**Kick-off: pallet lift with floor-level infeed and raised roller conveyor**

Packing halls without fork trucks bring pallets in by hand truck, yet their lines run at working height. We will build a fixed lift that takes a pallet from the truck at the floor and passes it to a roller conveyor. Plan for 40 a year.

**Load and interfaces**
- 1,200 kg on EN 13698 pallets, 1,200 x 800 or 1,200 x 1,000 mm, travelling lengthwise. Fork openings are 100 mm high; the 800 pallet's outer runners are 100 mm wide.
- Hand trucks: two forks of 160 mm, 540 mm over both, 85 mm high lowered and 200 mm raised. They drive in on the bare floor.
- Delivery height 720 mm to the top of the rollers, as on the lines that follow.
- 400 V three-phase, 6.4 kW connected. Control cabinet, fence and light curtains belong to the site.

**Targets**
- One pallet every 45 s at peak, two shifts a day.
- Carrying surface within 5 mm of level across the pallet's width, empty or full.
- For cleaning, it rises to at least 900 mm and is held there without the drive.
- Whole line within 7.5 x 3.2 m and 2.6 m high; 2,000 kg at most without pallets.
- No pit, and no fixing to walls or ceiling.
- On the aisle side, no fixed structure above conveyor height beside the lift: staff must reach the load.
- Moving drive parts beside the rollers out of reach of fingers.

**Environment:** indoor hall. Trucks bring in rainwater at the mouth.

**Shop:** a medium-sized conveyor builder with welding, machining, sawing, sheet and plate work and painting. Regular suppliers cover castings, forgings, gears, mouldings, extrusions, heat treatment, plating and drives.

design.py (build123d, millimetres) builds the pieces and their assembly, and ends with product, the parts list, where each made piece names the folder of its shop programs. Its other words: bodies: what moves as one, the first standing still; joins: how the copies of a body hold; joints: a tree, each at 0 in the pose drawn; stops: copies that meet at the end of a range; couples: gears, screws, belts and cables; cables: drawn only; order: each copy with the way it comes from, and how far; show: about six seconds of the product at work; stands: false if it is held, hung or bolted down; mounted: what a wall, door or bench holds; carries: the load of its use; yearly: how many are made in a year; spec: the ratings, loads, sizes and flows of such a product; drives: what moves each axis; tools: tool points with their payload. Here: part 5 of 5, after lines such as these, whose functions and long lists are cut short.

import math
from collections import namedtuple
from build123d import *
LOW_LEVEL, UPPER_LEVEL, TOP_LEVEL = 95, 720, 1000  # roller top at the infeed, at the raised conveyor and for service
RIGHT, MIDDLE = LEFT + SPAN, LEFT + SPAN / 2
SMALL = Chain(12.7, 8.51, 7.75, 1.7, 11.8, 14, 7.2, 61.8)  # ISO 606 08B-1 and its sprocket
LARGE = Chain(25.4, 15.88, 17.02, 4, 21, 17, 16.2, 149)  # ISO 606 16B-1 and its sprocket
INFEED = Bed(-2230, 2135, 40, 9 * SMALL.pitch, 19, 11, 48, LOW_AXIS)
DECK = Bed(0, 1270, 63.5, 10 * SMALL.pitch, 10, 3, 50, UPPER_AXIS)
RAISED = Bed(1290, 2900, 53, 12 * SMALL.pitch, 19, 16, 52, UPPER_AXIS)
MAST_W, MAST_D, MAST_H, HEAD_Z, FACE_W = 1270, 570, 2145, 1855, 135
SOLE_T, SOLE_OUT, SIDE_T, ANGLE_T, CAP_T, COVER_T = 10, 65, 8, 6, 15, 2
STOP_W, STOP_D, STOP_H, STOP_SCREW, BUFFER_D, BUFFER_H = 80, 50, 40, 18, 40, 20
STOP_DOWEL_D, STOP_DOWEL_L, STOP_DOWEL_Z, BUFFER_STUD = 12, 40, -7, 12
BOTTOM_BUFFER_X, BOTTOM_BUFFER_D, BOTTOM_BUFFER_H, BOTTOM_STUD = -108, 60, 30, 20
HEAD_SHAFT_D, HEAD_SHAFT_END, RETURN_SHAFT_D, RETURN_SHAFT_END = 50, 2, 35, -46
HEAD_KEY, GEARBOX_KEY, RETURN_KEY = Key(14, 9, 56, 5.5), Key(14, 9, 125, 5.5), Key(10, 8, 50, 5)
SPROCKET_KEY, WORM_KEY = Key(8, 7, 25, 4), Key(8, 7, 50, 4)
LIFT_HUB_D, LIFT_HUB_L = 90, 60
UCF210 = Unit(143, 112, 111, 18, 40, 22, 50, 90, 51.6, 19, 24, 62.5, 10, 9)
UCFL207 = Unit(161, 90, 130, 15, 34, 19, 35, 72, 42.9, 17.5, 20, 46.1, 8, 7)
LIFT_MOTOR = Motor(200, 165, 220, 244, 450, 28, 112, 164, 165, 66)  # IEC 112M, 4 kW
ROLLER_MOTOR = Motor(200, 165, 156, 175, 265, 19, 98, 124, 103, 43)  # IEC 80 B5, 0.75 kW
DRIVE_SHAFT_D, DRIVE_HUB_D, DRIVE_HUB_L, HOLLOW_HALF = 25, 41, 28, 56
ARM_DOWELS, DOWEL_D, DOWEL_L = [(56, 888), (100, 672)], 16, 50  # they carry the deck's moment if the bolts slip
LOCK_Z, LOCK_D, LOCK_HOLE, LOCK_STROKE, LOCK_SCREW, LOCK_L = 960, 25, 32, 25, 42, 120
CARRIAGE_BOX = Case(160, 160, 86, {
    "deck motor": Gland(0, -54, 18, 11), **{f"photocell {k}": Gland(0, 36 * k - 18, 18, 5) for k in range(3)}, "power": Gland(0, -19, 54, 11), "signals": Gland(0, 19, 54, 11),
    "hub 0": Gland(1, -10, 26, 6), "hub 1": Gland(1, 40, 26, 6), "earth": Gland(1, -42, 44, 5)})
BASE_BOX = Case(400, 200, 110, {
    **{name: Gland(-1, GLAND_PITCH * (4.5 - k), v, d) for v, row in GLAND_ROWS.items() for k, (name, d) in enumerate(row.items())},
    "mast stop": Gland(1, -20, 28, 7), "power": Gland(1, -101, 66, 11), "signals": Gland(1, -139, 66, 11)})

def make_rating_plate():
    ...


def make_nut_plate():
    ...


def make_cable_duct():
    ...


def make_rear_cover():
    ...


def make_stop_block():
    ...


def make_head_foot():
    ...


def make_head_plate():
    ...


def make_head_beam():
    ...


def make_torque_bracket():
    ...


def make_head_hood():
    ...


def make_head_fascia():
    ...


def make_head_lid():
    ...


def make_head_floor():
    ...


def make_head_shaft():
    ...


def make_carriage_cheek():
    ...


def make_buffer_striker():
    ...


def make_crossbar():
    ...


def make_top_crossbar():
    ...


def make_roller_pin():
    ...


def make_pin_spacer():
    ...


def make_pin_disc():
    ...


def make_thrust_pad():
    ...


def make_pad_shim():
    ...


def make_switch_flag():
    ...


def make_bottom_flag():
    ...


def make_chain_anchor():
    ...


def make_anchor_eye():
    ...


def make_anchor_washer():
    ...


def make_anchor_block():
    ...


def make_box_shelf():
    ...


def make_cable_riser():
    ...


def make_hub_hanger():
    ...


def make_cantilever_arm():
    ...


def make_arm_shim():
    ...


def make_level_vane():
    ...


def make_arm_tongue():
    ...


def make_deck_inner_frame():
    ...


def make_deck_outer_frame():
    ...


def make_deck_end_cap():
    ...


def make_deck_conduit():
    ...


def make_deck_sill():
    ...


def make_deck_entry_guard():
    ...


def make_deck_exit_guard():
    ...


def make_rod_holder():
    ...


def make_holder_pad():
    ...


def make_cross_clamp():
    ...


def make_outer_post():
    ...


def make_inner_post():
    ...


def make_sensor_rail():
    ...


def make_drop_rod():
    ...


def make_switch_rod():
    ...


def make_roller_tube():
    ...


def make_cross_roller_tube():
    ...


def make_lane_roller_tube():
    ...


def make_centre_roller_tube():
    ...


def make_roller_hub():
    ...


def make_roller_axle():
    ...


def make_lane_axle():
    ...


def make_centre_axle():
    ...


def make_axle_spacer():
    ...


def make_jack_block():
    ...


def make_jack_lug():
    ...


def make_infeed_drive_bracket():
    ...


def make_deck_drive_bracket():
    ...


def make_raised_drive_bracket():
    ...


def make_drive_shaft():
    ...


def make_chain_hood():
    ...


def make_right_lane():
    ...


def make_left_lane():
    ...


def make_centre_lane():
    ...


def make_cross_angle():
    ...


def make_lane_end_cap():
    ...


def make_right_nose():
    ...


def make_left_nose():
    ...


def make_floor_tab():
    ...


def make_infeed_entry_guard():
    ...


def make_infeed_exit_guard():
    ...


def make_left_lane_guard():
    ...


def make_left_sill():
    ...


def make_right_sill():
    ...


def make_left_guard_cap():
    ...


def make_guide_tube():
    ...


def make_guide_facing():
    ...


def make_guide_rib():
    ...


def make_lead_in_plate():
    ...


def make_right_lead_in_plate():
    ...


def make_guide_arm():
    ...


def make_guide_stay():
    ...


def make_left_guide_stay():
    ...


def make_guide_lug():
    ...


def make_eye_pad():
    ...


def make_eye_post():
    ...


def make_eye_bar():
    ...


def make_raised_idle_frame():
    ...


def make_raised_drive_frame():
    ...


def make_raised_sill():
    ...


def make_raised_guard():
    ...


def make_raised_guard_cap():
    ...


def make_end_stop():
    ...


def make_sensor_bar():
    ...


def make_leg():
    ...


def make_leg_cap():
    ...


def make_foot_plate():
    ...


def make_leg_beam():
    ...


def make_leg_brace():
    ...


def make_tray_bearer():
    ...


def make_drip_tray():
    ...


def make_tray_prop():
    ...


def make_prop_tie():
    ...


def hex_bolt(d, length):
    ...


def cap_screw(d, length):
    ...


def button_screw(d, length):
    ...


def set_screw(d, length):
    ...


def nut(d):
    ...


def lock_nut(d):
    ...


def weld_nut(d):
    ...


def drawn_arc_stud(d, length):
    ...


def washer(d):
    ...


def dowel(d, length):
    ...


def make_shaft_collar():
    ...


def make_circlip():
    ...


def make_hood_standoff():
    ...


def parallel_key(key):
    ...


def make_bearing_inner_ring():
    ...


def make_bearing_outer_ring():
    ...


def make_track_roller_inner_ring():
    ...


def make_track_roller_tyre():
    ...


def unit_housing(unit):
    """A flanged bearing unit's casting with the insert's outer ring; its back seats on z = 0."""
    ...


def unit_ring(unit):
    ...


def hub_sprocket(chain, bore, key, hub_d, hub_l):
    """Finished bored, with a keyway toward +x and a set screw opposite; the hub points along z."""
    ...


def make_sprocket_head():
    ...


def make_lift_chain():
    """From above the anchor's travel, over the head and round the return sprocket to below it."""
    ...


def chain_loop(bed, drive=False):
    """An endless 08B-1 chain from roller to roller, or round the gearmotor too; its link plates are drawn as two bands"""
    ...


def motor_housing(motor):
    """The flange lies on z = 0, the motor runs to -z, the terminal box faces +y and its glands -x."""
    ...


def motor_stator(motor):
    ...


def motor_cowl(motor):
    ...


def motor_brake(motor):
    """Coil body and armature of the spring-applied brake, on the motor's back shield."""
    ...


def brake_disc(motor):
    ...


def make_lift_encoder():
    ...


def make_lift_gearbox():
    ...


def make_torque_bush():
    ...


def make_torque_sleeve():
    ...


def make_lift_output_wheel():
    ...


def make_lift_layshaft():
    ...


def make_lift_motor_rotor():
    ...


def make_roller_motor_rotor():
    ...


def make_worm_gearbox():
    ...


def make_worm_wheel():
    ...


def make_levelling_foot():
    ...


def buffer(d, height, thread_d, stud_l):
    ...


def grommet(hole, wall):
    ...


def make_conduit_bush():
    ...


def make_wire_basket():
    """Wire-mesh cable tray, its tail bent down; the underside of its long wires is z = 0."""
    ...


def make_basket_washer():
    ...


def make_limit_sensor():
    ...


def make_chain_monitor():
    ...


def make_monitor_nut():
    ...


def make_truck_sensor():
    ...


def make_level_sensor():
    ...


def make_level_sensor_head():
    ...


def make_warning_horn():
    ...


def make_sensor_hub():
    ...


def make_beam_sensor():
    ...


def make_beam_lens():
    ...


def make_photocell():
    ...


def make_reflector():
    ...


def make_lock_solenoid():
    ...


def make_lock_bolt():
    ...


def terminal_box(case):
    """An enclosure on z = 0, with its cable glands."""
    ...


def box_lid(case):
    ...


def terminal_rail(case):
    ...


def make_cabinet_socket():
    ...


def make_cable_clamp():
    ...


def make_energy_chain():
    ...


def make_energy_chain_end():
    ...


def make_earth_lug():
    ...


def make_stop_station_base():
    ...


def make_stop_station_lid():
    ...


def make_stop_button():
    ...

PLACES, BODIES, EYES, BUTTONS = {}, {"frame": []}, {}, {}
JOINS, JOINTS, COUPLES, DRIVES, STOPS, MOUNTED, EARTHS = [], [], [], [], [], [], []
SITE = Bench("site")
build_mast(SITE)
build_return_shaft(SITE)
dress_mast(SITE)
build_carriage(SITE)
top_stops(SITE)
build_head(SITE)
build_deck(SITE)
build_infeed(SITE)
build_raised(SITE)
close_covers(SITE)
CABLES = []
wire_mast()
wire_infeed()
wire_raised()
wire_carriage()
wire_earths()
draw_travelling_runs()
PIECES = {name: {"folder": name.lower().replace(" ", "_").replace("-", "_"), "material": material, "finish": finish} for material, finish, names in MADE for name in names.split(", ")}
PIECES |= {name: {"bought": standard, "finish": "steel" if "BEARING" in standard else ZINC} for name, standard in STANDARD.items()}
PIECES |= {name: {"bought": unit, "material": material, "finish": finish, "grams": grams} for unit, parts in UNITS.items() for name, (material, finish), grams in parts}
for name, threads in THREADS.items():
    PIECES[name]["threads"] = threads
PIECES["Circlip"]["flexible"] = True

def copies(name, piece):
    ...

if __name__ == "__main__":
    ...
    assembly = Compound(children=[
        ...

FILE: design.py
        *copies("Return bearing housing", unit_housing(UCFL207)),  # Return bearing housing
        *copies("Return bearing ring", unit_ring(UCFL207)),  # Return bearing ring
        *copies("Bearing bolt", hex_bolt(14, 40)),  # Bearing bolt
        *copies("Return bearing grub screw", set_screw(8, 8)),  # Return bearing grub screw
        *copies("Nut M12", nut(12)),  # Nut M12
        *copies("Jack screw", hex_bolt(12, 70)),  # Jack screw
        *copies("Wire basket", make_wire_basket()),  # Wire basket
        *copies("Basket washer", make_basket_washer()),  # Basket washer
        *copies("Box screw", button_screw(6, 16)),  # Box screw
        *copies("Cable duct", make_cable_duct()),  # Cable duct
        *copies("Weld nut M8", weld_nut(8)),  # Weld nut M8
        *copies("Weld nut M5", weld_nut(5)),  # Weld nut M5
        *copies("Duct screw", button_screw(8, 20)),  # Duct screw
        *copies("Chain monitor", make_chain_monitor()),  # Chain monitor
        *copies("Monitor nut", make_monitor_nut()),  # Monitor nut
        *copies("Sensor screw", cap_screw(5, 16)),  # Sensor screw
        *copies("Backing grommet", grommet(18, 4)),  # Backing grommet
        *copies("Inlet grommet", grommet(50, ANGLE_T)),  # Inlet grommet
        *copies("Lead grommet", grommet(18, ANGLE_T)),  # Lead grommet
        *copies("Nut plate", make_nut_plate()),  # Nut plate
        *copies("Limit sensor", make_limit_sensor()),  # Limit sensor
        *copies("Level sensor", make_level_sensor()),  # Level sensor
        *copies("Level sensor head", make_level_sensor_head()),  # Level sensor head
        *copies("Rod holder", make_rod_holder()),  # Rod holder
        *copies("Holder screw", cap_screw(5, 25)),  # Holder screw
        *copies("Switch rod", make_switch_rod()),  # Switch rod
        *copies("Rating plate", make_rating_plate()),  # Rating plate
        *copies("Bottom buffer", buffer(BOTTOM_BUFFER_D, BOTTOM_BUFFER_H, 10, BOTTOM_STUD)),  # Bottom buffer
        *copies("Stop dowel", dowel(STOP_DOWEL_D, STOP_DOWEL_L)),  # Stop dowel
        *copies("Stop block", make_stop_block()),  # Stop block
        *copies("Stop screw", cap_screw(10, 70)),  # Stop screw
        *copies("End buffer", buffer(BUFFER_D, BUFFER_H, 8, BUFFER_STUD)),  # End buffer
        *copies("Carriage cheek", make_carriage_cheek()),  # Carriage cheek
        *copies("Top crossbar", make_top_crossbar()),  # Top crossbar
        *copies("Crossbar", make_crossbar()),  # Crossbar
        *copies("Anchor block", make_anchor_block()),  # Anchor block
        *copies("Switch flag", make_switch_flag()),  # Switch flag
        *copies("Bottom flag", make_bottom_flag()),  # Bottom flag
        *copies("Buffer striker", make_buffer_striker()),  # Buffer striker
        *copies("Pin spacer", make_pin_spacer()),  # Pin spacer
        *copies("Track roller inner ring", make_track_roller_inner_ring()),  # Track roller inner ring
        *copies("Track roller tyre", make_track_roller_tyre()),  # Track roller tyre
        *copies("Roller pin", make_roller_pin()),  # Roller pin
        *copies("Pin disc", make_pin_disc()),  # Pin disc
        *copies("Pin screw", cap_screw(16, 40)),  # Pin screw
        *copies("Pad shim", make_pad_shim()),  # Pad shim
        *copies("Thrust pad", make_thrust_pad()),  # Thrust pad
        *copies("Pad screw", cap_screw(6, 30)),  # Pad screw
        *copies("Lock solenoid", make_lock_solenoid()),  # Lock solenoid
        *copies("Lock bolt", make_lock_bolt()),  # Lock bolt
        *copies("Gearbox screw", hex_bolt(8, 16)),  # Gearbox screw
        *copies("Chain anchor", make_chain_anchor()),  # Chain anchor
        *copies("Anchor washer", make_anchor_washer()),  # Anchor washer
        *copies("Anchor eye", make_anchor_eye()),  # Anchor eye
        *copies("Box shelf", make_box_shelf()),  # Box shelf
        *copies("Cable riser", make_cable_riser()),  # Cable riser
        *copies("Energy chain", make_energy_chain()),  # Energy chain
        *copies("Energy chain end", make_energy_chain_end()),  # Energy chain end
        *copies("Cable clamp", make_cable_clamp()),  # Cable clamp
        *copies("Lock nut M6", lock_nut(6)),  # Lock nut M6
        *copies("Sheet screw", button_screw(6, 12)),  # Sheet screw
        *copies("Carriage box", terminal_box(CARRIAGE_BOX)),  # Carriage box
        *copies("Carriage terminals", terminal_rail(CARRIAGE_BOX)),  # Carriage terminals
        *copies("Carriage box lid", box_lid(CARRIAGE_BOX)),  # Carriage box lid
        *copies("Hub hanger", make_hub_hanger()),  # Hub hanger
        *copies("Sensor hub", make_sensor_hub()),  # Sensor hub
        *copies("Head plate", make_head_plate()),  # Head plate
        *copies("Head beam", make_head_beam()),  # Head beam
        *copies("Head foot", make_head_foot()),  # Head foot
        *copies("Torque bracket", make_torque_bracket()),  # Torque bracket
        *copies("Head floor", make_head_floor()),  # Head floor
        *copies("Head bolt", hex_bolt(12, 25)),  # Head bolt
        *copies("Head shaft", make_head_shaft()),  # Head shaft
        *copies("Gearbox key", parallel_key(GEARBOX_KEY)),  # Gearbox key
        *copies("Lift motor housing", motor_housing(LIFT_MOTOR)),  # Lift motor housing
        *copies("Lift motor rotor", make_lift_motor_rotor()),  # Lift motor rotor
        *copies("Lift motor stator", motor_stator(LIFT_MOTOR)),  # Lift motor stator
        *copies("Lift motor brake", motor_brake(LIFT_MOTOR)),  # Lift motor brake
        *copies("Lift motor brake disc", brake_disc(LIFT_MOTOR)),  # Lift motor brake disc
        *copies("Lift motor cowl", motor_cowl(LIFT_MOTOR)),  # Lift motor cowl
        *copies("Lift output wheel", make_lift_output_wheel()),  # Lift output wheel
        *copies("Lift layshaft", make_lift_layshaft()),  # Lift layshaft
        *copies("Lift gearbox", make_lift_gearbox()),  # Lift gearbox
        *copies("Lift encoder", make_lift_encoder()),  # Lift encoder
        *copies("Torque bush", make_torque_bush()),  # Torque bush
        *copies("Torque sleeve", make_torque_sleeve()),  # Torque sleeve
        *copies("Torque bolt", hex_bolt(20, 100)),  # Torque bolt
        *copies("Shaft collar", make_shaft_collar()),  # Shaft collar
        *copies("Collar screw", set_screw(10, 16)),  # Collar screw
        *copies("Head key", parallel_key(HEAD_KEY)),  # Head key
        *copies("Head sprocket", hub_sprocket(LARGE, HEAD_SHAFT_D, HEAD_KEY, LIFT_HUB_D, LIFT_HUB_L)),  # Head sprocket
        *copies("Head bearing housing", unit_housing(UCF210)),  # Head bearing housing
        *copies("Head bearing ring", unit_ring(UCF210)),  # Head bearing ring
        *copies("Head bearing grub screw", set_screw(10, 10)),  # Head bearing grub screw
        *copies("Arm bolt", hex_bolt(20, 60)),  # Arm bolt
        *copies("Lock nut M20", lock_nut(20)),  # Lock nut M20
        *copies("Lift chain", make_lift_chain()),  # Lift chain
        *copies("Deck outer frame", make_deck_outer_frame()),  # Deck outer frame
        *copies("Holder pad", make_holder_pad()),  # Holder pad
        *copies("Arm tongue", make_arm_tongue()),  # Arm tongue
        *copies("Cantilever arm", make_cantilever_arm()),  # Cantilever arm
        *copies("Deck inner frame", make_deck_inner_frame()),  # Deck inner frame
        *copies("Deck conduit", make_deck_conduit()),  # Deck conduit
        *copies("Deck end cap", make_deck_end_cap()),  # Deck end cap
        *copies("Deck sill", make_deck_sill()),  # Deck sill
        *copies("Level vane", make_level_vane()),  # Level vane
        *copies("Jack block", make_jack_block()),  # Jack block
        *copies("Bracket stud", drawn_arc_stud(10, 25)),  # Bracket stud
        *copies("Conduit bush", make_conduit_bush()),  # Conduit bush
        *copies("Roller tube", make_roller_tube()),  # Roller tube
        *copies("Roller hub", make_roller_hub()),  # Roller hub
        *copies("Sprocket head", make_sprocket_head()),  # Sprocket head
        *copies("Roller axle", make_roller_axle()),  # Roller axle
        *copies("Bearing outer ring", make_bearing_outer_ring()),  # Bearing outer ring
        *copies("Bearing inner ring", make_bearing_inner_ring()),  # Bearing inner ring
        *copies("Axle spacer", make_axle_spacer()),  # Axle spacer
        *copies("Flush axle screw", button_screw(10, 20)),  # Flush axle screw
        *copies("Axle screw", hex_bolt(10, 20)),  # Axle screw
        *copies("Deck chain loop", chain_loop(DECK)),  # Deck chain loop
        *copies("Deck entry guard", make_deck_entry_guard()),  # Deck entry guard
        *copies("Weld nut M6", weld_nut(6)),  # Weld nut M6
        *copies("Deck exit guard", make_deck_exit_guard()),  # Deck exit guard
        *copies("Roller motor housing", motor_housing(ROLLER_MOTOR)),  # Roller motor housing
        *copies("Roller motor rotor", make_roller_motor_rotor()),  # Roller motor rotor
        *copies("Roller motor stator", motor_stator(ROLLER_MOTOR)),  # Roller motor stator
        *copies("Roller motor brake", motor_brake(ROLLER_MOTOR)),  # Roller motor brake
        *copies("Roller motor brake disc", brake_disc(ROLLER_MOTOR)),  # Roller motor brake disc
        *copies("Roller motor cowl", motor_cowl(ROLLER_MOTOR)),  # Roller motor cowl
        *copies("Worm wheel", make_worm_wheel()),  # Worm wheel
        *copies("Worm gearbox", make_worm_gearbox()),  # Worm gearbox
        *copies("Deck drive bracket", make_deck_drive_bracket()),  # Deck drive bracket
        *copies("Jack lug", make_jack_lug()),  # Jack lug
        *copies("Nut M8", nut(8)),  # Nut M8
        *copies("Drive jack screw", hex_bolt(8, 50)),  # Drive jack screw
        *copies("Washer M10", washer(10)),  # Washer M10
        *copies("Lock nut M10", lock_nut(10)),  # Lock nut M10
        *copies("Drive shaft", make_drive_shaft()),  # Drive shaft
        *copies("Sprocket key", parallel_key(SPROCKET_KEY)),  # Sprocket key
        *copies("Worm wheel key", parallel_key(WORM_KEY)),  # Worm wheel key
        *copies("Circlip", make_circlip()),  # Circlip
        *copies("Drive sprocket", hub_sprocket(SMALL, DRIVE_SHAFT_D, SPROCKET_KEY, DRIVE_HUB_D, DRIVE_HUB_L)),  # Drive sprocket
        *copies("Bracket screw", hex_bolt(8, 20)),  # Bracket screw
        *copies("Lock nut M8", lock_nut(8)),  # Lock nut M8
        *copies("Deck drive chain", chain_loop(DECK, drive=True)),  # Deck drive chain
        *copies("Hood standoff", make_hood_standoff()),  # Hood standoff
        *copies("Chain hood", make_chain_hood()),  # Chain hood
        *copies("Warning horn", make_warning_horn()),  # Warning horn
        *copies("Outer post", make_outer_post()),  # Outer post
        *copies("Inner post", make_inner_post()),  # Inner post
        *copies("Sensor rail", make_sensor_rail()),  # Sensor rail
        *copies("Swivel screw", cap_screw(5, 50)),  # Swivel screw
        *copies("Lock nut M5", lock_nut(5)),  # Lock nut M5
        *copies("Drop rod", make_drop_rod()),  # Drop rod
        *copies("Reflector", make_reflector()),  # Reflector
        *copies("Cross clamp", make_cross_clamp()),  # Cross clamp
        *copies("Photocell", make_photocell()),  # Photocell
        *copies("Arm dowel", dowel(DOWEL_D, DOWEL_L)),  # Arm dowel
        *copies("Arm shim", make_arm_shim()),  # Arm shim
        *copies("Cross angle", make_cross_angle()),  # Cross angle
        *copies("Right lane", make_right_lane()),  # Right lane
        *copies("Left lane", make_left_lane()),  # Left lane
        *copies("Centre lane", make_centre_lane()),  # Centre lane
        *copies("Lane end cap", make_lane_end_cap()),  # Lane end cap
        *copies("Right nose", make_right_nose()),  # Right nose
        *copies("Left nose", make_left_nose()),  # Left nose
        *copies("Floor tab", make_floor_tab()),  # Floor tab
        *copies("Eye pad", make_eye_pad()),  # Eye pad
        *copies("Left sill", make_left_sill()),  # Left sill
        *copies("Right sill", make_right_sill()),  # Right sill
        *copies("Left guard cap", make_left_guard_cap()),  # Left guard cap
        *copies("Left lane guard", make_left_lane_guard()),  # Left lane guard
        *copies("Truck sensor", make_truck_sensor()),  # Truck sensor
        *copies("Lane roller tube", make_lane_roller_tube()),  # Lane roller tube
        *copies("Lane axle", make_lane_axle()),  # Lane axle
        *copies("Centre roller tube", make_centre_roller_tube()),  # Centre roller tube
        *copies("Centre axle", make_centre_axle()),  # Centre axle
        *copies("Cross roller tube", make_cross_roller_tube()),  # Cross roller tube
        *copies("Infeed chain loop", chain_loop(INFEED)),  # Infeed chain loop
        *copies("Infeed entry guard", make_infeed_entry_guard()),  # Infeed entry guard
        *copies("Infeed exit guard", make_infeed_exit_guard()),  # Infeed exit guard
        *copies("Infeed drive bracket", make_infeed_drive_bracket()),  # Infeed drive bracket
        *copies("Infeed drive chain", chain_loop(INFEED, drive=True)),  # Infeed drive chain
        *copies("Guide tube", make_guide_tube()),  # Guide tube
        *copies("Guide facing", make_guide_facing()),  # Guide facing
        *copies("Guide rib", make_guide_rib()),  # Guide rib
        *copies("Lead-in plate", make_lead_in_plate()),  # Lead-in plate
        *copies("Right lead-in plate", make_right_lead_in_plate()),  # Right lead-in plate
        *copies("Eye post", make_eye_post()),  # Eye post
        *copies("Eye bar", make_eye_bar()),  # Eye bar
        *copies("Guide arm", make_guide_arm()),  # Guide arm
        *copies("Guide stay", make_guide_stay()),  # Guide stay
        *copies("Left guide stay", make_left_guide_stay()),  # Left guide stay
        *copies("Guide lug", make_guide_lug()),  # Guide lug
        *copies("Washer M8", washer(8)),  # Washer M8
        *copies("Beam sensor", make_beam_sensor()),  # Beam sensor
        *copies("Beam lens", make_beam_lens()),  # Beam lens
        *copies("Leg", make_leg()),  # Leg
        *copies("Leg beam", make_leg_beam()),  # Leg beam
        *copies("Leg brace", make_leg_brace()),  # Leg brace
        *copies("Leg eye pad", make_eye_pad()),  # Leg eye pad
        *copies("Leg cap", make_leg_cap()),  # Leg cap
        *copies("Foot plate", make_foot_plate()),  # Foot plate
        *copies("Tray bearer", make_tray_bearer()),  # Tray bearer
        *copies("Drip tray", make_drip_tray()),  # Drip tray
        *copies("Tray prop", make_tray_prop()),  # Tray prop
        *copies("Prop tie", make_prop_tie()),  # Prop tie
        *copies("Raised idle frame", make_raised_idle_frame()),  # Raised idle frame
        *copies("Raised drive frame", make_raised_drive_frame()),  # Raised drive frame
        *copies("Raised sill", make_raised_sill()),  # Raised sill
        *copies("Raised guard", make_raised_guard()),  # Raised guard
        *copies("Raised guard cap", make_raised_guard_cap()),  # Raised guard cap
        *copies("Sensor bar", make_sensor_bar()),  # Sensor bar
        *copies("End stop", make_end_stop()),  # End stop
        *copies("Levelling foot", make_levelling_foot()),  # Levelling foot
        *copies("Raised chain loop", chain_loop(RAISED)),  # Raised chain loop
        *copies("Raised drive bracket", make_raised_drive_bracket()),  # Raised drive bracket
        *copies("Raised drive chain", chain_loop(RAISED, drive=True)),  # Raised drive chain
        *copies("Rear cover", make_rear_cover()),  # Rear cover
        *copies("Loop grommet", grommet(60, COVER_T)),  # Loop grommet
        *copies("Base box", terminal_box(BASE_BOX)),  # Base box
        *copies("Base terminals", terminal_rail(BASE_BOX)),  # Base terminals
        *copies("Cabinet socket", make_cabinet_socket()),  # Cabinet socket
        *copies("Base box lid", box_lid(BASE_BOX)),  # Base box lid
        *copies("Stop station base", make_stop_station_base()),  # Stop station base
        *copies("Station screw", cap_screw(4, 12)),  # Station screw
        *copies("Short station screw", cap_screw(4, 8)),  # Short station screw
        *copies("Lock nut M4", lock_nut(4)),  # Lock nut M4
        *copies("Stop station lid", make_stop_station_lid()),  # Stop station lid
        *copies("Stop button", make_stop_button()),  # Stop button
        *copies("Earth lug", make_earth_lug()),  # Earth lug
        *copies("Head hood", make_head_hood()),  # Head hood
        *copies("Head fascia", make_head_fascia()),  # Head fascia
        *copies("Cover screw", button_screw(8, 16)),  # Cover screw
        *copies("Head lid", make_head_lid()),  # Head lid
    ])

product = {
    "name": "Cantilever pallet lift with floor-level infeed and raised conveyor",
    "yearly": 40,
    "pieces": PIECES,
    "bodies": BODIES,
    "joins": JOINS,  # welds are MAG fillets; studs are shot on with a stud gun
    "joints": JOINTS,
    "stops": STOPS,
    "couples": COUPLES,
    "drives": DRIVES,
    "tools": [{"on": "Deck outer frame-1", "at": [MIDDLE, MAST_W / 2, UPPER_LEVEL], "payload_kg": 1200}],
    "carries": [{"on": [f"Roller tube-{k + 1}" for k in range(DECK.count)], "newtons": 11800}],
    # The control cabinet, with its main switch and 16 A breaker, stands apart, as do the site's fence and light curtains.
    # Its power cable and its signal cable plug into the two sockets of the base box, and bring:
    #   400 V 3~ 8.5 A (13 A peak), from the lift inverter: lift motor, 4G2.5 screened, up the near duct
    #   180 V DC 0.4 A, from the brake contactor's rectifier: lift brake, 5G1 with the motor's thermal protector, up the near duct
    #   400 V 3~ 1.9 A, from three inverters that ramp up and down in 0.5 s and trip on a jam: infeed, deck and raised motor
    #       with their brakes, which close at standstill, and thermal protectors, 8G1 screened each; the deck's through the energy chain
    #   24 V DC 5 A, from the cabinet's supply behind a 4 A fuse: lift encoder (to the inverter, up the far duct); infeed-level, slow-down and
    #       upper-level sensors, truck sensor; by the energy chain's 18G0.75
    #   three stop buttons of two contacts each (mast, infeed's mouth, raised conveyor), both final limits and both chain monitors open
    #       the safety relay, which drops inverters and brakes; so do the site's light curtains and the stop on its operator's panel
    # The infeed runs once the truck sensor is clear and the operator releases it
    # Each motor has its cable's earth core; mast, carriage, infeed and raised conveyor each have a 6 mm2 lead to a stud of their own.
    # Between glands, clamps and grommets the cables are tied to ducts, basket, frames and rods; the ties are left out
    "cables": CABLES,
    "order": SITE.steps,
    "stands": False,
    "mounted": MOUNTED,  # held by the site's floor anchors, which are left out and also pin the raised conveyor's feet
    "show": [
        {"move": {"lift": LOW_LEVEL - UPPER_LEVEL}, "seconds": 3.2},
        {"move": {"infeed drive": 720, "deck drive": 720}, "seconds": 2.2, "steady": True},
        {"move": {"lift": 0}, "seconds": 3.2},
        {"move": {"near level lock": LOCK_STROKE, "far level lock": LOCK_STROKE}, "seconds": 0.3},
        {"move": {"deck drive": 1440, "raised drive": 720}, "seconds": 2.2, "steady": True},
    ],
    "spec": {"grams": 1600000, "volts": 400, "watts": 6400},
}
